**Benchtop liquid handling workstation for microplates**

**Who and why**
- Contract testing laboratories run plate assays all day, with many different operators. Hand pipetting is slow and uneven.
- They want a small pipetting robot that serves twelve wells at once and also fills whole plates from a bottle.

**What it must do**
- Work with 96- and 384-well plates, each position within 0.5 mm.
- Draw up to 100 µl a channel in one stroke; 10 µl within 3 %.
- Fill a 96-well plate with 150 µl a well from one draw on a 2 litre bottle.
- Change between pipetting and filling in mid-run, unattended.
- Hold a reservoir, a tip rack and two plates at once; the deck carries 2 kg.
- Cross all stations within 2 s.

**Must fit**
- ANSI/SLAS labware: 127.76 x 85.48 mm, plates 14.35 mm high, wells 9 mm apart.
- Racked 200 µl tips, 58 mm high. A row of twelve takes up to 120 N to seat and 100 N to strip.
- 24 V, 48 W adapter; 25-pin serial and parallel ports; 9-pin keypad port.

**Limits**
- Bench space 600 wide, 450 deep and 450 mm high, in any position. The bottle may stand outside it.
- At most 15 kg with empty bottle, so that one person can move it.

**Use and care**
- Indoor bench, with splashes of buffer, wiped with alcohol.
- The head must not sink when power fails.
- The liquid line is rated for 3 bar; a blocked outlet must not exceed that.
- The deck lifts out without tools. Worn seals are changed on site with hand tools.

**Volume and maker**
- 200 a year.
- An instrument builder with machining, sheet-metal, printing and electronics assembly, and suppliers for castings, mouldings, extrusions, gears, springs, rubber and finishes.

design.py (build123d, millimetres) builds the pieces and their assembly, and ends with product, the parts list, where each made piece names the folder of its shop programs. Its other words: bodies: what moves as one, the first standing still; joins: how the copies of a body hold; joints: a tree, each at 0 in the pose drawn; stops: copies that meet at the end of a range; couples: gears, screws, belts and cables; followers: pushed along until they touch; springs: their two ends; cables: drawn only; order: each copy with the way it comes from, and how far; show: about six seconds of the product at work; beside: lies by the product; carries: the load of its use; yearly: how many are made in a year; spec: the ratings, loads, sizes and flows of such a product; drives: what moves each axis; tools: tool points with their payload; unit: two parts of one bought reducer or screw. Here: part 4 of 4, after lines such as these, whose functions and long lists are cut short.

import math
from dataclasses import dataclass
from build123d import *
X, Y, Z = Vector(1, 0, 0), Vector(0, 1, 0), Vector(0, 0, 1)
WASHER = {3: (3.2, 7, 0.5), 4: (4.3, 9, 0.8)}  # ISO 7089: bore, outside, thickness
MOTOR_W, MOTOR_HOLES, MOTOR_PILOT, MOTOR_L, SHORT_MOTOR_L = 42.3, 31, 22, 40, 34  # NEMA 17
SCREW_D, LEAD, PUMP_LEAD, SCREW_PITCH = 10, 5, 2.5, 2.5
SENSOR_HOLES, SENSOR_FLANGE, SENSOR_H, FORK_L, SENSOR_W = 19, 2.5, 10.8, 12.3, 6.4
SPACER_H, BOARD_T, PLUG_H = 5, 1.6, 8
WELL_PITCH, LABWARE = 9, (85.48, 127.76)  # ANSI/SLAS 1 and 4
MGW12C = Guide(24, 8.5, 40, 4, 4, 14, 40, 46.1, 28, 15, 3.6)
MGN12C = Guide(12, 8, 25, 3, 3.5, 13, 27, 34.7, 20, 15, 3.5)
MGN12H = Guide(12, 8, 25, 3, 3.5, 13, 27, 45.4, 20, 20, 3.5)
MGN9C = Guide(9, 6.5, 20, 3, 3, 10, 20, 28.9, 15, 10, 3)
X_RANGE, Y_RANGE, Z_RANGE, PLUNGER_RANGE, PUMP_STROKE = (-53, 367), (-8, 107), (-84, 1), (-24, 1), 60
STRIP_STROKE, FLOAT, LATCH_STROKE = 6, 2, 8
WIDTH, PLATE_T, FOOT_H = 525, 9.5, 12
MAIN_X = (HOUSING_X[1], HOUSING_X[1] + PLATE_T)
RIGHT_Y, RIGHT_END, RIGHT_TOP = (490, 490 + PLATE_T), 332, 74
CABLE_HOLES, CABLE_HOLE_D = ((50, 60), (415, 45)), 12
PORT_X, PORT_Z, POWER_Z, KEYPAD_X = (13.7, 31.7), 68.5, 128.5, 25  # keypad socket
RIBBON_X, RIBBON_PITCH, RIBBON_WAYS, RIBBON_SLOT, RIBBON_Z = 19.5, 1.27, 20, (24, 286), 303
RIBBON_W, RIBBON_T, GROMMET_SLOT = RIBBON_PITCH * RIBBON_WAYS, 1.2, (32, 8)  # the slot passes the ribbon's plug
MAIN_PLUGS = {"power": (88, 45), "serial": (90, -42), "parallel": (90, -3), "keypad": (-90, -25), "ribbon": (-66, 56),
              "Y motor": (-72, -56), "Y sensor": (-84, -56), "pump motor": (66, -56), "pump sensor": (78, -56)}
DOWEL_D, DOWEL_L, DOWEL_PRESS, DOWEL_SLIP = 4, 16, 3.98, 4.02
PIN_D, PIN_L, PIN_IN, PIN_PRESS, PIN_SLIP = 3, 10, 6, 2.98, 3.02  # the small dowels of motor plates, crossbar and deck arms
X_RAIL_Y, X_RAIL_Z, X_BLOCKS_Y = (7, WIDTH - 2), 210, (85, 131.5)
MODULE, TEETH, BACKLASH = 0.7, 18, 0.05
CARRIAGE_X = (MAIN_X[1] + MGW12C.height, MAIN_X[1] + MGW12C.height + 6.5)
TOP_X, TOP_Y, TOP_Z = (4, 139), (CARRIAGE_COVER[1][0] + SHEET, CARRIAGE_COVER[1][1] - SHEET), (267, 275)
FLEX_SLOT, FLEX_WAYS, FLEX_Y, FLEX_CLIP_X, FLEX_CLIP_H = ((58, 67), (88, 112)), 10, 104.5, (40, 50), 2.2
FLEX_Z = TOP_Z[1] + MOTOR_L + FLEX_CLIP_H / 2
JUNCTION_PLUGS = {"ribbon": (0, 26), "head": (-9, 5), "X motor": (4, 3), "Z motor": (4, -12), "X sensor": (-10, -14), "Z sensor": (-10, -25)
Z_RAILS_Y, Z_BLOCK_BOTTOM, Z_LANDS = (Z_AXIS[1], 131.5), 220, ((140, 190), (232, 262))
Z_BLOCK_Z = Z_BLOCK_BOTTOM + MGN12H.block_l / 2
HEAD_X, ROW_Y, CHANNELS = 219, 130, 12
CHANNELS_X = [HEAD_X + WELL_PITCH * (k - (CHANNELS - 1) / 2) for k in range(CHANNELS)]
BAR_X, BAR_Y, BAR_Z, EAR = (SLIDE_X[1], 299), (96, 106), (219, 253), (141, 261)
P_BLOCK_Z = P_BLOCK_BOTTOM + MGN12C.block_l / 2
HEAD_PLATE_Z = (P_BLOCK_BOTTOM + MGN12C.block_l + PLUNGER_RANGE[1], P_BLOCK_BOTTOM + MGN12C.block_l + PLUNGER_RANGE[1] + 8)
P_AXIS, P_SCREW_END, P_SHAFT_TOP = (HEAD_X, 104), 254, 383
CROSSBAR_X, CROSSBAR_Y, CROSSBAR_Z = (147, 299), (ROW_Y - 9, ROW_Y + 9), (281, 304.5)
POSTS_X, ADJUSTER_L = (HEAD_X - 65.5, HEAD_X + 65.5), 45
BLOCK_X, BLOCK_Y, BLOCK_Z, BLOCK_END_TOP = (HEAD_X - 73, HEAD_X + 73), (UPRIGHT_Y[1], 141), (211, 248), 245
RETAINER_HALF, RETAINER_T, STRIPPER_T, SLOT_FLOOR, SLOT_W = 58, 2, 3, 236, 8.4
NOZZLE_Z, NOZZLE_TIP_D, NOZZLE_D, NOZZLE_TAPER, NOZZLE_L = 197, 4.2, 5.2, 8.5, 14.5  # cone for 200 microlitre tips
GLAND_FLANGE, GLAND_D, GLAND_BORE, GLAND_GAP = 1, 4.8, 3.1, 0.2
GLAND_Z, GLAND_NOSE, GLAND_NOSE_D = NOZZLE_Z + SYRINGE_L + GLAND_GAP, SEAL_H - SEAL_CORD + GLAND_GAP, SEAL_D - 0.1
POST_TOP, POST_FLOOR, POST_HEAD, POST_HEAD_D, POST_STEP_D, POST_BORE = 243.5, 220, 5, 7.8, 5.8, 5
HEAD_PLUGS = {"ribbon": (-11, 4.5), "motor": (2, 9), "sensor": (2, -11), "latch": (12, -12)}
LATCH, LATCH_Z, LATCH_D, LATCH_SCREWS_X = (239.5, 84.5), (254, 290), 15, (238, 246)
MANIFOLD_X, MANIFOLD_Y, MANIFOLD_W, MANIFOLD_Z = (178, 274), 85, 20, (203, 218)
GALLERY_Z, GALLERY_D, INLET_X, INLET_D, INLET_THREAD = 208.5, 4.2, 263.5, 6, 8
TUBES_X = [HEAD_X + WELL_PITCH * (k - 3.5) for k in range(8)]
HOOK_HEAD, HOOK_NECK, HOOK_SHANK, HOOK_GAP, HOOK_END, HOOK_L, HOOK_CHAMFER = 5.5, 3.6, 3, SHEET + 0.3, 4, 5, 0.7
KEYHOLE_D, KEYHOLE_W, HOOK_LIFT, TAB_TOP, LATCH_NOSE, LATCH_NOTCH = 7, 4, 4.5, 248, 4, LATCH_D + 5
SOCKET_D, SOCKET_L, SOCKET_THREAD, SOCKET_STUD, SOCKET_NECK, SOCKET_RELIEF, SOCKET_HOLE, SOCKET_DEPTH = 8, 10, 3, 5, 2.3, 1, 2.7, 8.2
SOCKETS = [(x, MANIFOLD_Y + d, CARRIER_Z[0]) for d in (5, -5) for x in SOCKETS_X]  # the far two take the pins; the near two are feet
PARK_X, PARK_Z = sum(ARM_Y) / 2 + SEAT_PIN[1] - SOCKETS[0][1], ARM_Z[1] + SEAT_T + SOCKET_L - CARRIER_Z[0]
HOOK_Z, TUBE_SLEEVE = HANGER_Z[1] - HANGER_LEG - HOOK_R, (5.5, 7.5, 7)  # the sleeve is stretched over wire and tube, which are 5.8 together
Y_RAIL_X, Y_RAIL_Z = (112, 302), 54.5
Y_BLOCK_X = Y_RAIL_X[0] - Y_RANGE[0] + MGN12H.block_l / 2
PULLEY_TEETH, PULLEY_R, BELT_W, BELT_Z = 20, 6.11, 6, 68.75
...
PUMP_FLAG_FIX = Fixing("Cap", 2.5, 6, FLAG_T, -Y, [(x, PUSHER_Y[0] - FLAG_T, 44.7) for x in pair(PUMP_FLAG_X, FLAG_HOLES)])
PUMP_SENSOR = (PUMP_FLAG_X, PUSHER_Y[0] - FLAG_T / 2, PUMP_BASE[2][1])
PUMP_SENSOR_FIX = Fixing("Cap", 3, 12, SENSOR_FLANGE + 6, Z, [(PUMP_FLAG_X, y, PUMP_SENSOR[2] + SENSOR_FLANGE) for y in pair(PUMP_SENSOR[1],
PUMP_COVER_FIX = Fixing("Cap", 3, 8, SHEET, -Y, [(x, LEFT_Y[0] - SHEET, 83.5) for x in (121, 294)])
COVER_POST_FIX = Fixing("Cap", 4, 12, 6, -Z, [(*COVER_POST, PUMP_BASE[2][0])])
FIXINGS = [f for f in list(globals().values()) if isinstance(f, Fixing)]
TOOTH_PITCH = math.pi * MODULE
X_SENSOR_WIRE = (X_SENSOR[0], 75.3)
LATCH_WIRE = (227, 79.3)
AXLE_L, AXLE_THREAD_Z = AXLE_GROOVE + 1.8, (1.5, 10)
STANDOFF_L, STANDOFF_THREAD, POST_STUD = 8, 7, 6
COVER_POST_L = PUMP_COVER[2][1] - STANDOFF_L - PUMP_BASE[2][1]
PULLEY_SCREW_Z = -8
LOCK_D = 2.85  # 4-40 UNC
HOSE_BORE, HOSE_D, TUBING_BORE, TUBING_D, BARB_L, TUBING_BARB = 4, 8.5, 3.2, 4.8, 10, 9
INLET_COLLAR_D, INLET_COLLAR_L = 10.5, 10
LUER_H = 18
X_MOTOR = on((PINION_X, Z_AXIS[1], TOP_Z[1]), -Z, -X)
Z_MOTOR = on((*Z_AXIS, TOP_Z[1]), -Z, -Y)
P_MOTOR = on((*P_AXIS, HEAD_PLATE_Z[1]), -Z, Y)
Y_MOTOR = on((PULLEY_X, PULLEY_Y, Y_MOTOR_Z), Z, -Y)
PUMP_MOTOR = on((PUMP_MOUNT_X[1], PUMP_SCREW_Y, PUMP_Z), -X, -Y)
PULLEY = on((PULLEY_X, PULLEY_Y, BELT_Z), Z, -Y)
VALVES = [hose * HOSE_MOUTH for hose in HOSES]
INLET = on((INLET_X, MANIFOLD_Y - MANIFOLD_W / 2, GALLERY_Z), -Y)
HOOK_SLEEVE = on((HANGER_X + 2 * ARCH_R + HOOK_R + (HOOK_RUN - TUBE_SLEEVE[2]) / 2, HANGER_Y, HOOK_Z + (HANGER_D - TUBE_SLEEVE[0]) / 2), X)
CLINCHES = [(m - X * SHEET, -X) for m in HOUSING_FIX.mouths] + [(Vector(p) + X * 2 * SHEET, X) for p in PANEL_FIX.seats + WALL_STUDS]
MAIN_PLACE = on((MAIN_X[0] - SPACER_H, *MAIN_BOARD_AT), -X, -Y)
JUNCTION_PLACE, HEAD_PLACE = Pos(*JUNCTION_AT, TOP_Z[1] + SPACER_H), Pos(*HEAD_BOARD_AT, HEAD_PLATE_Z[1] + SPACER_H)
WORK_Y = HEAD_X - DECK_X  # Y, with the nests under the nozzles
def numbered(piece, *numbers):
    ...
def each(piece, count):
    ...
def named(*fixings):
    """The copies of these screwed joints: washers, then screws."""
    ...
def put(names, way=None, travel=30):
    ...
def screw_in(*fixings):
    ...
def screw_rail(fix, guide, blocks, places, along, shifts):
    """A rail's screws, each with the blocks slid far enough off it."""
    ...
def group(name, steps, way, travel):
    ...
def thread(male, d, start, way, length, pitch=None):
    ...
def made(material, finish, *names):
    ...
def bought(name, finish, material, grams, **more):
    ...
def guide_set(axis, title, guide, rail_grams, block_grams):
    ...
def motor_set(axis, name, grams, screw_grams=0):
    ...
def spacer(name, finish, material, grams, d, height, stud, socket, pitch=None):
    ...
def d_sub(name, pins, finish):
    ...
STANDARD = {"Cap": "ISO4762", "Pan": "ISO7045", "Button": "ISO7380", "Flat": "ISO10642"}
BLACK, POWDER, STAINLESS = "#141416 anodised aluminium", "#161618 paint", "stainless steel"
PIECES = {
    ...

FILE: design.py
    **made("PP", "#e4e4df plastic", "Priming trough", "Pump plunger"),
    **made("PP", "black plastic", "Pump barrel"),
    **made("FR4", "#1d6b3c plastic", "Main board", "Junction board", "Head board"),
    **guide_set("X", "MGW12, 516 long, with two blocks", MGW12C, 760, 71),
    **guide_set("Z", "MGN12H, 130 long", MGN12H, 84, 54),
    **guide_set("Plunger", "MGN12C, 61 long", MGN12C, 40, 34),
    **guide_set("Y", "MGN12H, 190 long", MGN12H, 123, 54),
    **guide_set("Pump", "MGN9C, 90 long", MGN9C, 34, 16),
    **motor_set("X", "stepper motor NEMA 17 x 40, 1.8 deg, 1 A, 0.4 N m, shaft 24", 210),
    **motor_set("Y", "stepper motor NEMA 17 x 40, 1.8 deg, 1 A, 0.4 N m, shaft 20", 210),
    **motor_set("Z", "stepper motor NEMA 17 x 40, 1 A, 0.4 N m, with two-start lead screw 10 x 5, 102 long, and preloaded nut with spigot", 210, 125),
    **motor_set("Plunger", "stepper motor NEMA 17 x 40, 1 A, 0.4 N m, with two-start lead screw 10 x 5, 70 long, and preloaded nut", 210, 110),
    **motor_set("Pump", "stepper motor NEMA 17 x 34, 1 A, 0.28 N m, with lead screw 10 x 2.5, 103 long, and preloaded nut", 170, 105),
    **{f.name: {"bought": f"{STANDARD[f.head]} M{f.d:g}x{f.length:g}", "finish": STAINLESS} for f in FIXINGS if f.head in STANDARD},
    HANGER_FIX.name: bought("slotted pan head screw ISO 1580 M4x6", STAINLESS, "stainless steel 304", 1.3, threads=[thread(True, 4, (0, 0, 0), -Z, HANGER_FIX.length)]),
    ADJUSTERS.name: bought("socket cap screw M4x45, threaded to the head", STAINLESS, "stainless steel 304", 4, threads=[thread(True, 4, (0, 0, 0), -Z, ADJUSTER_L)]),
    **{f"Washer M{d}": {"bought": f"ISO7089 M{d}", "finish": STAINLESS} for d in WASHER},
    **{f"Nut M{d}": {"bought": f"ISO4032 M{d}", "finish": STAINLESS} for d in (3, 4)},
    "Set screw": {"bought": "ISO4026 M3x3"},
    "Dowel": {"bought": f"ISO2338 {DOWEL_D}x{DOWEL_L}", "finish": STAINLESS},
    "Small dowel": {"bought": f"ISO2338 {PIN_D}x{PIN_L}", "finish": STAINLESS},
    "Pinion bearing inner ring": {"bought": "BEARING 6800"},
    "Pinion bearing": {"bought": "BEARING 6800"},
    "Clinch nut": {"bought": "CLINCH M3"},
    "E-clip": {"bought": "DIN6799 3.2"},
    "Roller inner ring": {"bought": "BEARING 624"},
    "Roller": {"bought": "BEARING 624"},
    "Piston seal": {"bought": "ORING 3x1", "material": "rubber FKM"},
    "Tip seal": {"bought": "ORING 3.2x1", "material": "rubber FKM"},
    "Plunger seal": {"bought": "ORING 16.5x2", "material": "rubber EPDM"},
    "Pad": {"bought": "FOOT 8x3"},
    "Power jack": {"bought": "JACK 5.5x2.1", "finish": "chrome"},
    "Jack nut": {"bought": "ISO4035 M8x1"},
    "Rocker switch": {"bought": "SWITCH rocker", "finish": "black plastic"},
    "Foot": bought("rubber foot 20 x 12 with M4 stud", "black rubber", "rubber", 6, threads=[thread(True, 4, (0, 0, 0), -Z, 7.5)]),
    "Buffer": bought("polyurethane buffer 8 x 8, 90 Shore A, with M3 stud", "black rubber", "rubber", 1, threads=[thread(True, 3, (0, 0, 0), -Z, 5)]),
    "Stop sleeve": bought("polyurethane sleeve 8 x 4 x 8, 90 Shore A", "black rubber", "rubber", 0.4),
    "Wall stud": spacer("hexagon spacer M3 x 7, male-female", STAINLESS, "stainless steel 303", 1.5, 3, 7, 6, 4),
    "Board spacer": spacer("hexagon spacer M3 x 5, male-female", "brass", "brass C360", 1, 3, SPACER_H, 5, 4.2),
    "Screw lock": spacer("D-sub screw lock 4-40", "brass", "brass C360", 1, LOCK_D, 4.8, 6, 3.5, 0.635),
    "Cover standoff": bought("blind self-clinching standoff M4 x 8", "zinc steel", "steel", 2, threads=[thread(False, 4, (0, 0, -STANDOFF_L), Z, STANDOFF_THREAD)]),
    "Cover post": spacer("hexagon spacer M4 x 40, male-female", "zinc steel", "steel", 13, 4, COVER_POST_L, POST_STUD, 9),
    "Serial port": d_sub("D-sub 25 male panel connector", 25, "zinc steel"),
    "Parallel port": d_sub("D-sub 25 female panel connector", 25, "zinc steel"),
    "Keypad port": d_sub("D-sub 9 female panel connector", 9, "zinc steel"),
    "Home sensor": bought("slotted optical switch 5 V 20 mA, with leads", "black plastic", "PC", 2),
    "Latch solenoid": bought("tubular pull solenoid 24 V 3 W, 8 mm stroke, spring return", "#2a2a2c paint", "steel", 35),
    "Latch pin": bought("tubular pull solenoid 24 V 3 W, 8 mm stroke, spring return", STAINLESS, "steel", 8),
    "Pulley": bought("timing pulley 2GT, 20 teeth, bore 5", "aluminium", "aluminium 6061-T6", 4, threads=[thread(False, 3, (2, 0, PULLEY_SCREW_Z), X, 3)]),
    "Idler": bought("ball-bearing idler 2GT, 20 teeth, on M4 stud", "aluminium", "aluminium 6061-T6", 4),
    "Idler axle": bought("ball-bearing idler 2GT, 20 teeth, on M4 stud", STAINLESS, "stainless steel 303", 3, threads=[thread(True, 4, (0, 0, 0), -Z, IDLER_STUD)]),
    "Belt": bought("timing belt 514-2GT-6", "black rubber", "rubber CR", 4),
    "Cable bush": bought("split rubber sleeve grommet for a 5 mm hole", "black rubber", "rubber", 0.1),
    "Frame bush": bought("split rubber sleeve grommet for a 12 mm hole", "black rubber", "rubber", 0.4),
    "Ribbon grommet": bought("split strain-relief grommet for 20-way ribbon, slot 32 x 8", "black rubber", "rubber EPDM", 1.2),
    "Ribbon clip": bought("self-adhesive clip for 10-way ribbon", "black plastic", "PA6", 0.5),
    "Deck bush": bought("nylon spacer 8 x 3.1 x 7", "white plastic", "PA6", 0.3),
    "End seal": bought("EPDM plug for a 4 mm bore", "black rubber", "rubber EPDM", 0.2),
    "Tube sleeve": bought("silicone tube 7.5 x 5.5, 7 long", "clear", "silicone", 0.2),
    "Inlet fitting": bought("straight Luer lock fitting, M6 x 8 to double barb for 3.2 mm tube, sealant on its thread", "white plastic", "PP", 1, threads=[thread(True, INLET_D, (0, 0, 0), -Z, INLET_THREAD)]),
    "Port barb": bought("double-barb fitting M5 x 10 to 4 mm hose, sealant on its thread", "black plastic", "PP", 0.4, threads=[thread(True, 5, (0, 0, 0), -Z, PORT_THREAD)]),
    "Port hose": bought("silicone hose 8.5 x 4, 34 long", "#b9bcbd plastic", "silicone", 2),
    # Their 0.05 bar keep the bottle from siphoning through the lowered manifold.
    "Inlet valve": bought("in-line check valve, double barbs 3.2 mm in and 4 mm out, opens at 0.05 bar", "white plastic", "PP", 2),
    "Outlet valve": bought("in-line check valve, double barbs 4 mm in and 3.2 mm out, opens at 0.05 bar", "white plastic", "PP", 2),
    "Bottle": bought("wide-mouth jar 2 l, neck 89-400", "#d9dfe2 plastic", "HDPE", 110, threads=[thread(True, BOTTLE_NECK, (0, 0, CAP_Z[0]), Z, 11, 4.2)]),
    "Bottle cap": bought("screw cap 89-400, ported and vented", "black plastic", "PP", 22,
                         threads=[thread(False, BOTTLE_NECK, (0, 0, CAP_Z[0]), Z, 11, 4.2), thread(False, 6, (0, 0, CAP_Z[1]), -Z, 2)]),
    "Luer fitting": bought("Luer lock bulkhead M6 with pick-up tube", "white plastic", "PP", 4, threads=[thread(True, 6, (0, 0, 0), -Z, 8)]),
    "Microplate": bought("96-well microplate, ANSI/SLAS", "clear", "PS", 45, prop=True),
    "Reservoir": bought("reagent reservoir, ANSI/SLAS", "clear", "PP", 30, prop=True),
    "Tip rack": bought("rack of 96 pipette tips, 200 microlitres, ANSI/SLAS", "#dfe3e0 plastic", "PP", 75, prop=True),
}
PIECES["Tube hanger"]["flexible"] = True
PIECES["Roller axle"]["threads"] = [thread(True, AXLE_THREAD, (0, 0, AXLE_THREAD_Z[0]), Z, AXLE_THREAD_Z[1] - AXLE_THREAD_Z[0])]
PIECES["Roller bar"]["threads"] = [thread(False, AXLE_THREAD, (x, ROLLER_BAR[1][0], ROLLER_Z), Y, 8) for x in ROLLERS_X]
PIECES["Seat socket"]["threads"] = [thread(True, SOCKET_THREAD, (0, 0, SOCKET_RELIEF), Z, SOCKET_STUD - SOCKET_RELIEF)]
PIECES["Crossbar"]["threads"] = [thread(False, ADJUSTERS.d, mouth, -Z, mouth.Z - CROSSBAR_Z[0]) for mouth in ADJUSTERS.mouths]
PIECES["Manifold bar"]["threads"] = [thread(False, SOCKET_THREAD, at, Z, SOCKET_STUD) for at in SOCKETS]

CHANNEL_NUMBERS, ROLLER_NUMBERS = range(1, CHANNELS + 1), range(1, len(ROLLERS_X) + 1)
FIXED_WASHERS = sum(len(f.seats) for f in FIXINGS if f.washer and f.d == 4)
ADJUSTER_WASHERS = numbered("Washer M4", FIXED_WASHERS + 1, FIXED_WASHERS + 2)
LABWARE_COPIES = [*each("Plate holder", 2), *each("Microplate", 2), "Reservoir-1", "Tip rack-1"]
BODIES = {
    "frame": ["Main plate-1"],
    "carriage": ["Carriage plate-1", "Gusset-1", "Top plate-1", "Carriage cover-1", *each("X block", 2), "X motor-1", "Z motor-1", *each("Z rail", 2), "Junction board-1", "Cable bush-1",
                 "Ribbon plate-1", "Bearing sleeve-1", "Pinion bearing-1", *numbered("Small dowel", 1, 2),
                 *numbered("Dowel", 3, 8), "Stop sleeve-5", "Buffer-1", "Ribbon grommet-2", "Ribbon clip-1", *numbered("Home sensor", 1, 3), *numbered("Board spacer", 7, 8),
                 *named(X_BLOCK_FIX, Z_RAIL_FIX, GUSSET_FIX, TOP_FIX, TOP_GUSSET_FIX, TOP_MOTORS_FIX, X_SENSOR_FIX, Z_SENSOR_FIX, JUNCTION_FIX, CARRIAGE_NEAR_FIX, CARRIAGE_FAR_FIX,
                        RIBBON_PLATE_FIX)],
    "X rotor": ["X rotor-1", "Pinion-1", "Pinion bearing inner ring-1", "Set screw-1"],
    "Z rotor": ["Z screw-1"],
    "head": ["Z slide-1", *each("Z block", 2), "Z nut-1", "Lower bar-1", "Rail plate-1", "Syringe block-1", "Retainer-1", "Head plate-1", "Plunger motor-1", "Latch post-1",
             "Latch solenoid-1", "Head cover-1", "Head board-1", "Cable bush-2", "Home flag-2", "Home sensor-4", *numbered("Board spacer", 9, 10), *each("Plunger rail", 2), *each("Pad", 2),
             *each("Float spring", CHANNELS), *each("Stripper spring", 2), *each("Pick-up pin", 4), *numbered("Dowel", 9, 10), *numbered("Small dowel", 3, 4),
             *named(Z_BLOCK_FIX, Z_NUT_FIX, BAR_NEAR_FIX, BAR_FAR_FIX, Z_FLAG_FIX, UPRIGHT_FIX, HEAD_FIX, RETAINER_FIX, P_RAIL_FIX, HEAD_PLATE_FIX, P_MOTOR_FIX, P_SENSOR_FIX,
                    LATCH_POST_FIX, LATCH_FIX, HEAD_BOARD_FIX, HEAD_NEAR_FIX, HEAD_FAR_FIX)],
    "manifold": ["Manifold bracket-1", "Manifold bar-1", "Manifold body-1", *each("Manifold tube", 8), *each("End seal", 2), "Inlet fitting-1", *each("Seat socket", 4), *named(MANIFOLD_FIX)],
    "plunger rotor": ["Plunger screw-1"],
    "plunger": ["Yoke-1", "Crossbar-1", "Keeper-1", "Plunger nut-1", "Home flag-3", *each("Plunger block", 2), *each("Piston", CHANNELS), *each("Nut M4", 2),
                *ADJUSTER_WASHERS, *numbered("Small dowel", 5, 6),
                *named(P_BLOCK_FIX, P_NUT_FIX, P_FLAG_FIX, CROSSBAR_FIX, KEEPER_FIX, ADJUSTERS)],
    "stripper": ["Stripper plate-1", *each("Stripper post", 2), *named(STRIPPER_FIX)],
    **{f"syringe {n}": [f"Syringe-{n}", f"Piston seal-{n}", f"Tip seal-{n}", f"Gland-{n}"] for n in CHANNEL_NUMBERS},
    "latch pin": ["Latch pin-1"],
    "deck": ["Y block-1", "Y saddle-1", "Belt clamp-1", "Cross beam-1", "Left arm-1", "Right arm-1", "Home flag-1", *each("Deck bush", 2), *numbered("Small dowel", 7, 8, 9, 10),
             "Deck-1", *LABWARE_COPIES, *named(Y_BLOCK_FIX, Y_FLAG_FIX, BEAM_FIX, CLAMP_FIX, LEFT_ARM_FIX, RIGHT_ARM_FIX, LEFT_PIN_FIX, RIGHT_PIN_FIX)],
    "Y rotor": ["Y rotor-1", "Pulley-1", "Set screw-2"],
    "idler": ["Idler-1"],
    **{f"roller {n}": [f"Roller-{n}"] for n in ROLLER_NUMBERS},
    "pump plunger": ["Pump carriage-1", "Pump block-1", "Pump nut-1", "Pump plunger-1", "Plunger seal-1", "Home flag-4", *named(PUMP_BLOCK_FIX, PUMP_NUT_FIX, PLUNGER_FIX, PUMP_FLAG_FIX)],
    "pump rotor": ["Pump screw-1"],
}


def joint(name, base, moves, at, axis, travel=None):
    return {"name": name, "type": "slide" if travel else "hinge", "on": base, "moves": moves, "at": list(Vector(at)), "axis": list(axis)} | ({"range": list(travel)} if travel else {})


def stops(name, travel, low, high):
    return [{"joint": name, "at": at, "between": between} for at, between in zip(travel, (low, high))]


MANIFOLD_LIFT = (0, LATCH_Z[0] - TAB_TOP)

JOINTS = [
    joint("X", "frame", "carriage", (MAIN_X[1], sum(X_BLOCKS_Y) / 2, X_RAIL_Z), Y, X_RANGE),
    joint("Z", "carriage", "head", (CARRIAGE_X[1], sum(Z_RAILS_Y) / 2, Z_BLOCK_Z), Z, Z_RANGE),
    joint("plunger", "head", "plunger", (*P_AXIS, P_BLOCK_Z), Z, PLUNGER_RANGE),
    joint("Y", "frame", "deck", (Y_BLOCK_X, RIGHT_Y[0], Y_RAIL_Z), X, Y_RANGE),
    joint("pump", "frame", "pump plunger", (PUMP_BLOCK_X, PUMP_RAIL_Y, PUSHER_Z[0]), X, (0, PUMP_STROKE)),
    joint("latch", "head", "latch pin", (*LATCH, LATCH_Z[0]), Z, (0, LATCH_STROKE)),
    joint("manifold", "head", "manifold", (HEAD_X, BAR_Y[0], TAB_TOP), Z, MANIFOLD_LIFT) | {"holds_by": "load"},
    joint("strip", "head", "stripper", (HEAD_X, ROW_Y, POST_FLOOR), Z, (-STRIP_STROKE, 0)),
    *[joint(f"float {n}", "head", f"syringe {n}", (x, ROW_Y, SLOT_FLOOR), Z, (0, FLOAT)) for n, x in zip(CHANNEL_NUMBERS, CHANNELS_X)],
    joint("X rotor", "carriage", "X rotor", X_MOTOR.position, Z),
    joint("Z rotor", "carriage", "Z rotor", Z_MOTOR.position, Z),
    joint("plunger rotor", "head", "plunger rotor", P_MOTOR.position, Z),
    joint("Y rotor", "frame", "Y rotor", PULLEY.position, Z),
    joint("idler", "frame", "idler", (IDLER_X, PULLEY_Y, BELT_Z), Z),
    joint("pump rotor", "frame", "pump rotor", PUMP_MOTOR.position, X),
    *[joint(f"roller {n}", "frame", f"roller {n}", (x, ROLLER_Y, ROLLER_Z), Y) for n, x in zip(ROLLER_NUMBERS, ROLLERS_X)],
]

VALVE_NAMES = ("Inlet valve-1", "Outlet valve-1")
ORDER = [
    put("Main plate-1"),
    put(numbered("Dowel", 1, 2, 4, 5), X), put(numbered("Stop sleeve", 1, 2), X), put(each("Frame bush", 2), -X), put(numbered("Foot", 1, 2), -Z),
    *screw_in(X_RAIL_REST_FIX), put(["X rail-1", *each("X block", 2)], X), *screw_rail(X_RAIL_FIX, MGW12C, each("X block", 2), X_BLOCKS_Y, Y, [200]),
    *group("rack", [put("Rack strip-1"), put("Rack-1", Z), *screw_in(RACK_FIX, RACK_END_FIX), put("X flag-1", Z), *screw_in(X_FLAG_FIX)], Z, 30), *screw_in(STRIP_FIX),
    *group("left side", [
        put("Left side-1"), put("Foot-3", -Z), put("Roller bar-1", -Y), *screw_in(ROLLER_BAR_FIX), put(each("Roller axle", 4), -Y),
        *[put([f"Roller inner ring-{n}", f"Roller-{n}"], Y) for n in ROLLER_NUMBERS], put(each("E-clip", 4), Z)], X, 30), *screw_in(LEFT_FIX),
    *group("right side", [
        put("Right side-1"), put("Foot-4", -Z), put(["Y rail-1", "Y block-1"], -Y), *screw_rail(Y_RAIL_FIX, MGN12H, ["Y block-1"], [Y_BLOCK_X], X, [80]),
        put(numbered("Dowel", 6, 7, 11), -Y), put(numbered("Stop sleeve", 3, 4), -Y), put("Home sensor-2", -Y), *screw_in(Y_SENSOR_FIX, SPARE_FIX),
        *group("Y drive", [put(["Y motor-1", "Y rotor-1"]), put("Y motor bracket-1", Z), *screw_in(Y_MOTOR_FIX), put("Pulley-1", Z), put("Set screw-2", -Y, 6)], -Y, 30),
        *screw_in(Y_BRACKET_FIX), put("Idler bracket-1", -Y), *screw_in(IDLER_FIX, JACK_FIX), put(["Idler axle-1", "Idler-1"], Z)], X, 30), *screw_in(RIGHT_FIX),
    put("Tie bar-1", -Z), *screw_in(TIE_LEFT_FIX, TIE_RIGHT_FIX),
    *group("pump", [
        put("Pump base-1"), put(["Pump rail-1", "Pump block-1"], Z), *screw_rail(PUMP_RAIL_FIX, MGN9C, ["Pump block-1"], [PUMP_BLOCK_X], X, [45]), put("Home sensor-5", Z), *screw_in(PUMP_SENSOR_FIX),
        put(each("Nut M3", 2), -Z, 10), put("Pump saddle-1", Z), *screw_in(PUMP_SADDLE_FIX),
        *group("pump carriage", [put("Pump carriage-1"), put("Home flag-4", -Y), *screw_in(PUMP_FLAG_FIX), put("Pump nut-1", -X), *screw_in(PUMP_NUT_FIX)], Z, 30),
        *screw_in(PUMP_BLOCK_FIX),
        *group("pump barrel", [
            put("Pump barrel-1"), put(each("Port barb", 2), -X),
            *group("sealed plunger", [put("Pump plunger-1"), put("Plunger seal-1", -X, 10)], X, 75)], Z, 40),
        put("Pump cap-1", Z), *screw_in(PUMP_CAP_FIX, PLUNGER_FIX),
        *group("pump drive", [put(["Pump motor-1", "Pump screw-1"]), put("Pump mount-1", -X, 110), *screw_in(PUMP_MOTOR_FIX)], X, 140), *screw_in(PUMP_MOUNT_FIX)], -Y, 30),
    *screw_in(PUMP_BASE_FIX),
    *group("pump cover", [put("Pump cover-1"), put(each("Cover standoff", 2), Z, 10), put("Cover post-1", -Z, 10)], -Y, 90), *screw_in(PUMP_COVER_FIX, COVER_POST_FIX),
    *group("deck carriage", [
        put("Cross beam-1"), put(numbered("Small dowel", 7, 8, 9, 10), Z), put("Y saddle-1", Y), *screw_in(BEAM_FIX),
        put("Left arm-1", Z), *screw_in(LEFT_ARM_FIX), put("Deck bush-1", Z), *screw_in(LEFT_PIN_FIX)], Z, 50),
    {"put": named(Y_BLOCK_FIX), "path": [[0, -13, 0], [0, 0, 70]]},
    put("Home flag-1", -Y), *screw_in(Y_FLAG_FIX),
    {"put": ["Belt-1"], "in_place": "wound"}, {"put": ["Belt clamp-1"], "path": [[0, -1.5, 0], [0, 0, -20]]}, *screw_in(CLAMP_FIX),
    *group("Y cover", [put("Y cover-1"), put("Belt guide-1", Y, 10), *screw_in(GUIDE_FIX)], Z, 20), *screw_in(Y_COVER_FIX),
    put("Right arm-1", Z), *screw_in(RIGHT_ARM_FIX), put("Deck bush-2", Z), *screw_in(RIGHT_PIN_FIX),
    *group("carriage", [
        put("Carriage plate-1"), put("Dowel-3", -X), put(["Gusset-1", "Dowel-8"], X), put("Stop sleeve-5", X), put(numbered("Small dowel", 1, 2), Z), *screw_in(GUSSET_FIX)], X, 30),
    *screw_in(X_BLOCK_FIX),
    *[put([f"Z rail-{n}", f"Z block-{n}"], X) for n in (1, 2)], *screw_rail(Z_RAIL_FIX, MGN12H, each("Z block", 2), [Z_BLOCK_Z], Z, [-60]),
    put("Z slide-1", X), *screw_in(Z_BLOCK_FIX), put("Z nut-1", Z), *screw_in(Z_NUT_FIX),
    *group("head", [
        put("Lower bar-1"), put(each("Pick-up pin", 4), -Y), put(numbered("Dowel", 9, 10), Y), put("Rail plate-1", Y), *screw_in(UPRIGHT_FIX), put(numbered("Small dowel", 3, 4), Z),
        *[put([f"Plunger rail-{n}", f"Plunger block-{n}"], -Y) for n in (1, 2)], *screw_rail(P_RAIL_FIX, MGN12C, each("Plunger block", 2), [P_BLOCK_Z], Z, [8, -12]), put(each("Pad", 2), -Y),
        *group("yoke", [put("Yoke-1"), put(numbered("Small dowel", 5, 6), Y), put("Plunger nut-1", -Z), *screw_in(P_NUT_FIX)], -Y, 40), *screw_in(P_BLOCK_FIX),
        put("Home flag-3", -Y), *screw_in(P_FLAG_FIX),
        *group("plunger drive", [
            put("Head plate-1"), put("Cable bush-2", Z), put(["Plunger motor-1", "Plunger screw-1"], Z, 80), *screw_in(P_MOTOR_FIX), put("Home sensor-4", Z), *screw_in(P_SENSOR_FIX),
            put("Latch post-1", -Z), *screw_in(LATCH_POST_FIX), put(["Latch solenoid-1", "Latch pin-1"], -Y), *screw_in(LATCH_FIX)], Z, 80),
        *screw_in(HEAD_PLATE_FIX), put(numbered("Board spacer", 9, 10), Z), put("Head board-1", Z), *screw_in(HEAD_BOARD_FIX), put("Home flag-2", -Y), *screw_in(Z_FLAG_FIX)], X, 40),
    *screw_in(BAR_NEAR_FIX, BAR_FAR_FIX),
    *group("carriage top", [
        put("Top plate-1"),
        *group("pinion", [put("Bearing sleeve-1"), put(["Pinion bearing-1", "Pinion bearing inner ring-1"], Z), put("Pinion-1", -Z)], -Z, 30),
        put("Cable bush-1", Z), put(numbered("Board spacer", 7, 8), Z), put("Junction board-1", Z), *screw_in(JUNCTION_FIX),
        put(["X motor-1", "X rotor-1"], Z), put(["Z motor-1", "Z screw-1"], Z, 110), *screw_in(TOP_MOTORS_FIX), put("Set screw-1", -X, 12),
        put(["Home sensor-1", "Buffer-1"], -Z), put("Home sensor-3", Z), *screw_in(X_SENSOR_FIX, Z_SENSOR_FIX),
        put("Ribbon plate-1", Y), *screw_in(RIBBON_PLATE_FIX), put("Ribbon grommet-2", Y, 5), put("Ribbon clip-1", Z)], Z, 110), *screw_in(TOP_FIX, TOP_GUSSET_FIX),
    # The ribbons are plugged in before the covers go on; the narrow one is threaded through its slot as the carriage's is lowered.
    put("Carriage cover-1", Z, 70), *screw_in(CARRIAGE_NEAR_FIX, CARRIAGE_FAR_FIX),
    *group("cartridge", [
        put("Syringe block-1"), put(each("Stripper spring", 2), Z), put(each("Stripper post", 2), Z, 40),
        put(each("Syringe", CHANNELS), Z, 55), put(each("Tip seal", CHANNELS), -Z, 10), put(each("Piston seal", CHANNELS), Z, 15), put(each("Gland", CHANNELS), Z, 15),
        put(each("Float spring", CHANNELS), Z, 15), put("Retainer-1", Z), *screw_in(RETAINER_FIX), put("Stripper plate-1", -Z), *screw_in(STRIPPER_FIX),
        *group("pistons", [
            put("Crossbar-1"), put(each("Piston", CHANNELS), -Z), put("Keeper-1", Y), *screw_in(KEEPER_FIX, ADJUSTERS), put(ADJUSTER_WASHERS, -Z), put(each("Nut M4", 2), -Z)], Z, 30)], Y, 40),
    *screw_in(HEAD_FIX, CROSSBAR_FIX), put("Head cover-1", Z, 125), *screw_in(HEAD_NEAR_FIX, HEAD_FAR_FIX),
    put("Arm block-1", X), *screw_in(ARM_BLOCK_FIX),
    put(each("Board spacer", 6), -X), put("Main board-1", -X), *screw_in(MAIN_BOARD_FIX),
    *group("housing", [
        put("Housing-1"), put(each("Clinch nut", len(HOUSING_FIX.seats)), -X, 5), put(each("Clinch nut", len(CLINCHES))[len(HOUSING_FIX.seats):], X, 5),
        put(["Serial port-1", "Parallel port-1"], Y), put("Keypad port-1", -Y), put(each("Screw lock", 4), -Y), put(numbered("Screw lock", 5, 6), Y),
        put(["Power jack-1", "Rocker switch-1"], -Y), put("Jack nut-1", Y), put("Ribbon grommet-1", Z, 5)], -X, 60),
    {"put": named(HOUSING_FIX)[:3], "path": [[15, 0, 0], [0, -30, 0]]}, put(named(HOUSING_FIX)[3:], X, 15),
    put("Rear panel-1", -X, 60), *screw_in(PANEL_FIX), put(each("Wall stud", 2), -X),
    *group("holder", [
        put("Holder arm-1"), put(each("Seat", 2), Z), *screw_in(SEAT_FIX), put(each("Seat pin", 2), Z), put("Priming trough-1", Y), *screw_in(TROUGH_FIX),
        *group("hanger", [put("Tube hanger-1"), {"put": ["Tube sleeve-1"], "along": "Tube hanger-1"}], -Y, 30), *screw_in(HANGER_FIX)], -Y, 60), *screw_in(ARM_FIX),
    {"group": "manifold", "steps": [
        put("Manifold body-1"), put(each("Manifold tube", 8), -Z), put("End seal-1", -X), put("End seal-2", X), put("Inlet fitting-1", -Y),
        put("Manifold bar-1", Z), put(each("Seat socket", 4), -Z), put("Manifold bracket-1", Z), *screw_in(MANIFOLD_FIX)]},
    {"put": ["@manifold"], "path": [[0, 0, HOOK_LIFT], [0, -HOOK_END - 0.3, 0], [0, 0, -50], [200, 0, 0]], "aside": {"Latch pin-1": [0, 0, LATCH_STROKE]}},
    {"put": ["Deck-1"], "path": [[0, 0, 11], [280, 0, 0]]}, put(each("Plate holder", 2), Z, 20), put(each("Microplate", 2), Z, 20), put(["Reservoir-1", "Tip rack-1"], Z, 10),
    put(each("Port hose", 2), -X, 12), *[{"put": [name], "path": [list(Plane(valve).z_dir * HOSE_END), [0, -40, 0]]} for name, valve in zip(VALVE_NAMES, VALVES)],
    put("Bottle-1", Z), put("Bottle cap-1", Z), put("Luer fitting-1", Z, 215),
]


def cable(d, finish, *runs):
    """Each run is a body and its points; the cable passes each point along the circle through it and its neighbours."""
    stations = [(body, Vector(p)) for body, *points in runs for p in points]
    legs = [(b - a) / (b - a).length ** 2 for (_, a), (_, b) in zip(stations, stations[1:])]
    ways = [before + after for before, after in zip(legs[:1] + legs, legs + legs[-1:])]
    return {"d": d, "finish": finish, "through": [[body, list(p), list(way.normalized())] for (body, p), way in zip(stations, ways)]}


def ribbon(ways, finish, *runs):
    """A flat cable, core by core. Each run is a body, the way across the cable, and its points."""
    offsets = [RIBBON_PITCH * (k - (ways - 1) / 2) for k in range(ways)]
    return [cable(RIBBON_T, finish, *[(body, *[Vector(p) + across * offset for p in points]) for body, across, *points in runs]) for offset in offsets]


def plug(board, at, heights=(PLUG_H + 2, PLUG_H)):
    """The last points of a lead, down into a socket of a board."""
    return [(board * Pos(*at, BOARD_T + h)).position for h in heights]


def socket(motor, length=MOTOR_L):
    return [(motor * Pos(MOTOR_W / 2 + out, 0, 4.5 - length)).position for out in (4, 5)]


def on_barb(fitting, shoulder):
    """A tube's end, pushed home over both barbs."""
    return [(fitting * Pos(0, 0, shoulder + out)).position for out in (0, TUBING_BARB)]


LEAD_WIRE, RED, GREY, TUBING = "black rubber", "#b3261e plastic", "#8b8d8c plastic", "clear"
(HOLE_Y, HOLE_Z), (FAR_HOLE_Y, FAR_HOLE_Z) = CABLE_HOLES
PUMP_CORES = {"#d9731a plastic": 3, "#c9b32a plastic": 1, "#27457f plastic": -1, "#5b2f1c plastic": -3}
IN_SLEEVE = [HOOK_SLEEVE.position + Vector(x, 0, (TUBING_D - TUBE_SLEEVE[0]) / 2) for x in (-1, 0, TUBE_SLEEVE[2], TUBE_SLEEVE[2] + 1)]

# Supply: 24 V 2 A from the external adapter, by jack, rocker switch (it cuts all drives), 2.5 A fuse and reverse diode to the main board.
# Rails: 24 V for five TMC2226 stepper drivers (1 A rms a phase, the pump's 0.35; half at rest, two running at most: 43 W) and the latch; 5 V 0.5 A from an LM2596 for the logic.
# 5 V leaves the board only through resettable fuses of 0.35 A: F2 for the keypad (0.1 A), F3 for the ribbons and all five sensors (0.1 A).
# X motor: driver U5, 20-way ribbon, junction board, motor lead. Z motor: driver U6, the same ribbon and board, motor lead.
# Plunger motor: driver U7, 20-way ribbon, junction board, 10-way ribbon, head board, motor lead. Latch solenoid: Q1 with its diode, by the same way.
# Y motor: driver U8, lead through the main plate's right hole. Pump motor: driver U9, four cores through its left hole.
# U9's shunts hold the pump to 85 N at the screw's 35 %, so it stalls on a blocked line at about 2.7 bar, 4 to 5 N on a barb; dispensing takes about 30 N with seal and nut.
# On long strokes U9 also senses the load: its threshold is set over its serial pin, and its DIAG output reports the blockage at INT6.
# Home sensors X, Z, plunger, Y and pump: inputs PF0 to PF4, each beside its motor's cable. No brakes, encoders, fans or stop button: the keypad aborts a run.
# Serial and keypad ports: MAX232; printer port: port A of the controller. Each has its own straight ribbon, with conductor 1 on the D-sub's pin 1.
CABLES = [
    cable(1.6, RED, ("frame", (PORT_X[0], 13, POWER_Z - 1.5), (15, 24, 126), (23, 30, 125), (30.5, 25, 125), (PORT_X[1], 17.1, POWER_Z - 3.5))),
    cable(1.6, RED, ("frame", (PORT_X[1], 17.1, POWER_Z + 3.5), (30, 35, 134), (20, 95, 160), *[p + Z * 2 for p in plug(MAIN_PLACE, MAIN_PLUGS["power"])])),
    cable(1.6, LEAD_WIRE, ("frame", (PORT_X[0], 13, POWER_Z + 1.5), (14, 35, 134), (18, 95, 156), *[p - Z * 2 for p in plug(MAIN_PLACE, MAIN_PLUGS["power"])])),
    cable(1.2, GREY, ("frame", (PORT_X[0], 9.5, PORT_Z), (PORT_X[0], 30, PORT_Z), (17, 95, 76), *plug(MAIN_PLACE, MAIN_PLUGS["serial"]))),
    cable(1.2, GREY, ("frame", (PORT_X[1], 9.5, PORT_Z), (30, 30, 74), (18, 95, 112), *plug(MAIN_PLACE, MAIN_PLUGS["parallel"]))),
    cable(1.2, GREY, ("frame", (KEYPAD_X, WIDTH - 9.5, PORT_Z), (KEYPAD_X, 490, PORT_Z), (18, 310, 93), *plug(MAIN_PLACE, MAIN_PLUGS["keypad"]))),
    *[cable(1.4, colour, ("frame", socket(PUMP_MOTOR, SHORT_MOTOR_L)[0] + X * s, (308 + s, 26, 52), (296, 22, 62 + s), (270, 26 + s, 68), (170, 40 + s, 71),
                          (134, 56 + s, 72), (112, 58, 69 + s), (92, 54, 64 + s), (MAIN_X[1] + 6, HOLE_Y + 1.5, HOLE_Z + s), (MAIN_X[0] - 3, HOLE_Y + 1.5, HOLE_Z + s),
                          (30, 70, 60 + s), (21, 118, 58 + s), *[p + Y * s for p in plug(MAIN_PLACE, MAIN_PLUGS["pump motor"])]))
      for colour, s in PUMP_CORES.items()],
    cable(2.2, LEAD_WIRE, ("frame", (PUMP_SENSOR[0] - SENSOR_W / 2, 19.5, 33), (197, 21, 33), (184, 24, 32), (160, 40, 32), (135, 54, 35), (112, 56, 45), (88, 50, 54),
                           (MAIN_X[1] + 6, HOLE_Y - 2, HOLE_Z), (MAIN_X[0] - 5, HOLE_Y - 2, HOLE_Z), (24, 66, 66), (18, 108, 66), *plug(MAIN_PLACE, MAIN_PLUGS["pump sensor"]))),
    cable(3, LEAD_WIRE, ("frame", *socket(Y_MOTOR), (81, 424, 24), (74, 416, 38), (MAIN_X[1] + 3, FAR_HOLE_Y, FAR_HOLE_Z - 2), (MAIN_X[0] - 3, FAR_HOLE_Y, FAR_HOLE_Z - 2),
                         (32, 400, 45), (18, 292, 56), *plug(MAIN_PLACE, MAIN_PLUGS["Y motor"]))),
    cable(2.2, LEAD_WIRE, ("frame", (Y_SENSOR[0] - SENSOR_W / 2, 486, 23.5), (116, 485, 23), (109, 472, 23), (108, 445, 30), (92, 420, 44), (MAIN_X[1] + 5, FAR_HOLE_Y, FAR_HOLE_Z + 2),
                           (MAIN_X[0] - 3, FAR_HOLE_Y, FAR_HOLE_Z + 2), (32, 400, 52), (20, 300, 66), *plug(MAIN_PLACE, MAIN_PLUGS["Y sensor"]))),
    # A rolling loop, 310 between its grommets; the carriage's far end takes 296.
    *ribbon(RIBBON_WAYS, "#3a3b3d plastic",
            ("frame", Y, *plug(MAIN_PLACE, MAIN_PLUGS["ribbon"])[::-1], (22, 267, 186)), ("frame", (X + Y).normalized(), (22, 277, 210)),
            ("frame", X, *[(*RIBBON_SLOT, z) for z in (234, 246, 252, 254)], (24, 292, 260), (23.5, 322, 257), (22, 348, 280), (21, 322, 303)),
            ("carriage", X, (RIBBON_X, 268, 308), (RIBBON_X, 205, 313), *[(RIBBON_X, y, RIBBON_Z) for y in (150, 134, 132, 130)],
             *plug(JUNCTION_PLACE, JUNCTION_PLUGS["ribbon"], (14.5, 13, PLUG_H)))),
    cable(2.2, LEAD_WIRE, ("carriage", socket(X_MOTOR)[0], (27, 100, 308), *plug(JUNCTION_PLACE, JUNCTION_PLUGS["X motor"]))),
    cable(2.2, LEAD_WIRE, ("carriage", socket(Z_MOTOR)[0], (98, 69, 309), (86, 66.5, 307), (45, 69, 306), (28, 79, 305), *plug(JUNCTION_PLACE, JUNCTION_PLUGS["Z motor"]))),

    cable(1.8, LEAD_WIRE, ("carriage", (X_SENSOR[0] + 3, X_SENSOR[1] + SENSOR_W / 2, 258.5), *[(*X_SENSOR_WIRE, z) for z in (TOP_Z[0], TOP_Z[0] + 1, TOP_Z[1], TOP_Z[1] + 1)], (44, 73, 293), (20, 77, 302),
                           *plug(JUNCTION_PLACE, JUNCTION_PLUGS["X sensor"]))),
    cable(1.8, LEAD_WIRE, ("carriage", Z_SENSOR, (Z_SENSOR[0], Z_SENSOR[1] - 1, 285), (130, 76, 292), (116, 68, 294), (60, 67, 300), (20, 69, 302), *plug(JUNCTION_PLACE, JUNCTION_PLUGS["Z sensor"]))),
    # It passes beyond the Z motor's shaft. The lowered head draws out the loop under its cover, where the plug's strain-relief bar holds the end.
    *ribbon(FLEX_WAYS, GREY,
            ("carriage", Y, *plug(JUNCTION_PLACE, JUNCTION_PLUGS["head"])[::-1], (12, 104, 311), *[(x, FLEX_Y, FLEX_Z) for x in (19, 24, 38, 52, 56)], (64.5, FLEX_Y, 320),
             (70.5, 106, 331.5), (89, 110, 359.5)),
            ("head", Y, (120, 114, 377.5), (144.5, 116, 376), (156, 117, 366), (172, 118, 364.5), (181, 121, 359), (175, 126, 352.5), *plug(HEAD_PLACE, HEAD_PLUGS["ribbon"]))),
    cable(2.2, LEAD_WIRE, ("head", socket(P_MOTOR)[0], (216, 136, 359), (203, 139, 357), (186, 136, 354), *plug(HEAD_PLACE, HEAD_PLUGS["motor"]))),
    cable(1.8, LEAD_WIRE, ("head", P_SENSOR, (P_SENSOR[0], P_SENSOR[1] + 0.5, 338), (182, 104, 350), *plug(HEAD_PLACE, HEAD_PLUGS["sensor"]))),
    cable(1.8, LEAD_WIRE, ("head", (LATCH[0] - LATCH_D / 2, LATCH[1], LATCH_Z[1] - 4), (228, 82.5, 292), (*LATCH_WIRE, HEAD_PLATE_Z[0] - 3), (*LATCH_WIRE, HEAD_PLATE_Z[1] + 3), (218, 79, 340),
                           (198, 80, 348), (191, 100, 352), *plug(HEAD_PLACE, HEAD_PLUGS["latch"]))),
    # Liquid: bottle to the lower valve, and the upper valve over the hanger to the manifold.
    # The sleeve fixes the delivery tube to the hook, 460 from the manifold. Its slack hangs beside the robot; over the deck it rises from the fitting.
    cable(TUBING_D, TUBING, ("frame", *on_barb(VALVES[0], VALVE_L), (35.5, -26, 16), (7, -38, 3), (-27, -44, 2.6), (-73.5, -44, 11.5), (-121, -40, 23.5), (-151, -32, 47.5), (-163, -22, 84),
                             (-150.5, -5, 134), (-127.5, 18, 189), (-104.5, 40, 231), (-88, 49, 243), (*BOTTLE_AT, CAP_Z[1] + LUER_H), (*BOTTLE_AT, CAP_Z[1] + LUER_H - 2))),
    cable(TUBING_D, TUBING, ("frame", *on_barb(VALVES[1], VALVE_L), (61, -27, 106), (73, -46, 139), (90, -76, 201), (98, -86, 252), (103, -74, 300), (110, -44, 345), (120, -8, 371), *IN_SLEEVE,
                             (158, -4, 372), (166, -55, 347)),
          ("carriage", (168, -114, 319), (169, -146, 288), (182, -138, 252), (206, -96, 226), (237, -34, 212)), ("manifold", (261, 30, 210), *on_barb(INLET, INLET_COLLAR_L)[::-1])),
]

# Heights of work: manifold tubes 5.5 over a plate, nozzles home in the tips, and the tips' ends 4 over the reservoir's foot or 6 into a well.
PLATE_TOP = NEST_FLOOR + HOLDER_H + PLATE_H
FILL_Z, SEAT_Z, DRAW_Z, DISPENSE_Z = (z - NOZZLE_Z for z in (PLATE_TOP + 5.5, NEST_FLOOR + TIP_TOP - TIP_SEAT, NEST_FLOOR + 4 + TIP_REACH, PLATE_TOP - 6 + TIP_REACH))
FIRST_TIPS_X, LINE_BAR = TIPS_Y - 3.5 * WELL_PITCH - ROW_Y, 3

product = {
    "name": "Benchtop microplate pipetting robot",
    "yearly": 200,
    "pieces": PIECES,
    "bodies": BODIES,
    "joins": [
        *[[f"Dowel-{n}", plate, "press"] for plate, dowels in (("Main plate-1", (1, 2, 4, 5)), ("Carriage plate-1", (3, 8)), ("Right side-1", (6, 7, 11)), ("Lower bar-1", (9, 10))) for n in dowels],
        *[[f"Small dowel-{n}", plate, "press"] for plate, dowels in (("Carriage plate-1", (1, 2)), ("Rail plate-1", (3, 4)), ("Yoke-1", (5, 6)), ("Cross beam-1", (7, 8, 9, 10))) for n in dowels],
        ["Bearing sleeve-1", "Top plate-1", "press"], ["Pinion bearing-1", "Bearing sleeve-1", "press"], ["Pinion bearing inner ring-1", "Pinion-1", "press"],
        *[[f"Stop sleeve-{n}", f"Dowel-{n + 3}", "glue"] for n in range(1, 6)],
        *[[nut, "Housing-1", "press"] for nut in each("Clinch nut", len(CLINCHES))],
        ["Rocker switch-1", "Housing-1", "snap"], *[[standoff, "Pump cover-1", "press"] for standoff in each("Cover standoff", 2)],
        *[[pin, "Lower bar-1", "press"] for pin in each("Pick-up pin", 4)],
        *[[pad, "Lower bar-1", "glue"] for pad in each("Pad", 2)],
        *[[tube, "Manifold body-1", "glue"] for tube in each("Manifold tube", 8)],
        *[[seal, "Manifold body-1", "press"] for seal in each("End seal", 2)],
        ["Cable bush-1", "Top plate-1", "press"], ["Cable bush-2", "Head plate-1", "press"], *[[bush, "Main plate-1", "press"] for bush in each("Frame bush", 2)],
        ["Ribbon grommet-1", "Housing-1", "snap"], ["Ribbon grommet-2", "Ribbon plate-1", "snap"], ["Ribbon clip-1", "X motor-1", "glue"],
        *[[f"Seat pin-{n}", f"Seat-{n}", "press"] for n in (1, 2)],
        *[[f"Port hose-{n}", fitting, "press"] for n, valve in enumerate(VALVE_NAMES, 1) for fitting in (f"Port barb-{n}", valve)],
        ["Deck-1", "Left arm-1", "rests"], ["Deck-1", "Right arm-1", "rests"], *[[f"Microplate-{n}", f"Plate holder-{n}", "rests"] for n in (1, 2)],
        *[[item, "Deck-1", "rests"] for item in (*each("Plate holder", 2), "Reservoir-1", "Tip rack-1")],
    ],
    "joints": JOINTS,
    "stops": [
        *stops("X", X_RANGE, ["Dowel-3", "Stop sleeve-1"], ["Dowel-3", "Stop sleeve-2"]),
        *stops("Y", Y_RANGE, ["Y block-1", "Stop sleeve-3"], ["Y block-1", "Stop sleeve-4"]),
        *stops("Z", Z_RANGE, ["Z block-1", "Stop sleeve-5"], ["Z slide-1", "Buffer-1"]),
        *stops("plunger", PLUNGER_RANGE, ["Plunger block-1", "Pad-1"], ["Plunger block-1", "Head plate-1"]),
        *stops("pump", (0, PUMP_STROKE), ["Pump plunger-1", "Pump barrel-1"], ["Pump block-1", "Pump mount-1"]),
        *stops("latch", (0, LATCH_STROKE), ["Latch pin-1", "Latch solenoid-1"], ["Latch pin-1", "Latch solenoid-1"]),
        *stops("manifold", MANIFOLD_LIFT, ["Manifold bracket-1", "Pick-up pin-1"], ["Manifold bracket-1", "Latch solenoid-1"]),
        *stops("strip", (-STRIP_STROKE, 0), ["Stripper post-1", "Syringe block-1"], ["Stripper plate-1", "Syringe block-1"]),
        *[s for n in CHANNEL_NUMBERS for s in stops(f"float {n}", (0, FLOAT), [f"Syringe-{n}", "Syringe block-1"], [f"Gland-{n}", "Retainer-1"])],
    ],
    "couples": [
        {"follows": "X rotor", "drive": "X", "ratio": -360 / (TEETH * TOOTH_PITCH), "between": ["Pinion-1", "Rack-1"]},
        {"follows": "Z rotor", "drive": "Z", "ratio": -360 / LEAD, "between": ["Z screw-1", "Z nut-1"], "unit": True},
        {"follows": "plunger rotor", "drive": "plunger", "ratio": -360 / LEAD, "between": ["Plunger screw-1", "Plunger nut-1"], "unit": True},
        {"follows": "pump rotor", "drive": "pump", "ratio": -360 / PUMP_LEAD, "between": ["Pump screw-1", "Pump nut-1"], "unit": True},
        {"follows": "Y rotor", "drive": "Y", "ratio": -360 / (BELT_PITCH * PULLEY_TEETH), "between": ["Pulley-1", "Belt clamp-1"], "belt": "Belt-1"},
        {"follows": "idler", "drive": "Y rotor", "between": ["Idler-1", "Pulley-1"], "belt": "Belt-1"},
    ],
    "followers": [{"joint": "strip", "between": ["Stripper post-1", named(ADJUSTERS)[0]], "toward": 1}],
    "springs": [
        *[{"copy": f"Float spring-{n}", "from": [f"syringe {n}", [x, ROW_Y, GLAND_Z + GLAND_FLANGE]], "to": ["head", [x, ROW_Y, BLOCK_Z[1]]]} for n, x in zip(CHANNEL_NUMBERS, CHANNELS_X)],
        *[{"copy": f"Stripper spring-{n}", "from": ["head", [x, ROW_Y, POST_FLOOR]], "to": ["stripper", [x, ROW_Y, POST_TOP - POST_HEAD]]} for n, x in enumerate(POSTS_X, 1)],
    ],
    # Forces: 0.25 N m running and 0.4 N m holding (the pump's at its 0.35 A: 0.06 and 0.1), with 90 % for rack and belt, 50 % for the 5 mm screws and 35 % for the pump's.
    # Without power the head's weight turns its screw with 8 N mm at most, against 15 of detent and 10 of the preloaded nut.
    "drives": [
        {"joint": "X", "by": ["X motor-1", "X rotor-1"], "rated": 35, "peak": 55, "speed": 250},
        {"joint": "Z", "by": ["Z motor-1", "Z screw-1"], "rated": 150, "peak": 220, "speed": 60},
        {"joint": "plunger", "by": ["Plunger motor-1", "Plunger screw-1"], "rated": 150, "peak": 220, "speed": 20},
        {"joint": "Y", "by": ["Y motor-1", "Y rotor-1"], "rated": 35, "peak": 55, "speed": 150},
        {"joint": "pump", "by": ["Pump motor-1", "Pump screw-1"], "rated": 50, "peak": 85, "speed": 15},
        {"joint": "latch", "by": ["Latch solenoid-1", "Latch pin-1"], "rated": 0.4, "peak": 2, "speed": 100},
    ],
    "tools": [{"on": "Syringe block-1", "at": [HEAD_X, ROW_Y, NOZZLE_Z], "payload_kg": 0.2}, {"on": "Deck-1", "at": [DECK_X, sum(DECK_Y) / 2, DECK_Z[1]], "payload_kg": 2}],
    "carries": [{"on": ["Deck-1"], "newtons": 20}],
    "cables": CABLES,
    "beside": ["Bottle-1", "Bottle cap-1", "Luer fitting-1"],
    "order": ORDER,
    "show": [
        {"move": {"X": FILL_Y + 5.5 * WELL_PITCH - MANIFOLD_Y, "Y": WORK_Y, "pump": 45}, "seconds": 0.6}, {"move": {"Z": FILL_Z}, "seconds": 0.25},
        {"move": {"X": FILL_Y - 5.5 * WELL_PITCH - MANIFOLD_Y, "pump": 0}, "seconds": 0.8, "steady": True}, {"move": {"Z": 0}, "seconds": 0.2},
        {"move": {"X": FIRST_TIPS_X}, "seconds": 0.4}, {"move": {"Z": SEAT_Z}, "seconds": 0.25}, {"move": {"Z": 0}, "seconds": 0.2},
        {"move": {"X": RESERVOIR_Y + 3.5 * WELL_PITCH - ROW_Y, "plunger": -17}, "seconds": 0.45},
        {"move": {"Z": DRAW_Z}, "seconds": 0.25}, {"move": {"plunger": 0}, "seconds": 0.25}, {"move": {"Z": 0}, "seconds": 0.2},
        {"move": {"X": PLATE_Y - 3.5 * WELL_PITCH - ROW_Y}, "seconds": 0.35},
        {"move": {"Z": DISPENSE_Z}, "seconds": 0.2}, {"move": {"plunger": -18}, "seconds": 0.25}, {"move": {"Z": 0}, "seconds": 0.2},
        {"move": {"X": FIRST_TIPS_X}, "seconds": 0.25},
        {"move": {"Z": SEAT_Z + TIP_SEAT}, "seconds": 0.2}, {"move": {"plunger": PLUNGER_RANGE[0]}, "seconds": 0.2}, {"move": {"Z": 0}, "seconds": 0.2},
        {"move": {"X": PARK_X, "Y": Y_RANGE[1], "plunger": 0}, "seconds": 0.7},
        {"move": {"Z": PARK_Z}, "seconds": 0.2}, {"move": {"Z": PARK_Z - HOOK_LIFT, "manifold": HOOK_LIFT, "latch": LATCH_STROKE}, "seconds": 0.2},
    ],
    "spec": {
        "size": [None, WIDTH, None], "grams": 13600, "volts": 24, "watts": 48,
        # Seating twelve tips between the arms and in the last row, stripping them, and the pressure for which the liquid line is rated.
        "loads": [*[{"on": "Deck-1", "newtons": 120, "way": list(-Z), "at": [DECK_X, y, NEST_FLOOR]} for y in (FILL_Y - LABWARE[1] / 2, TIPS_Y + 3.5 * WELL_PITCH)],
                  {"on": "Stripper plate-1", "newtons": 100, "way": list(Z), "at": [HEAD_X, ROW_Y, BLOCK_Z[0] - STRIPPER_T]}, {"in": "Pump barrel-1", "bar": LINE_BAR}],
        "flows": [
            {"of": "water", "bar": LINE_BAR, "in": list((VALVES[0] * Pos(0, 0, VALVE_L + 4)).position), "out": list((VALVES[1] * Pos(0, 0, VALVE_L + 4)).position), "open": {"pump": PUMP_STROKE / 2}},
            {"of": "water", "bar": LINE_BAR, "in": list((INLET * Pos(0, 0, INLET_COLLAR_L + TUBING_BARB - 1)).position), "out": [TUBES_X[0], MANIFOLD_Y, NOZZLE_Z + 1]},
        ],
    },
}
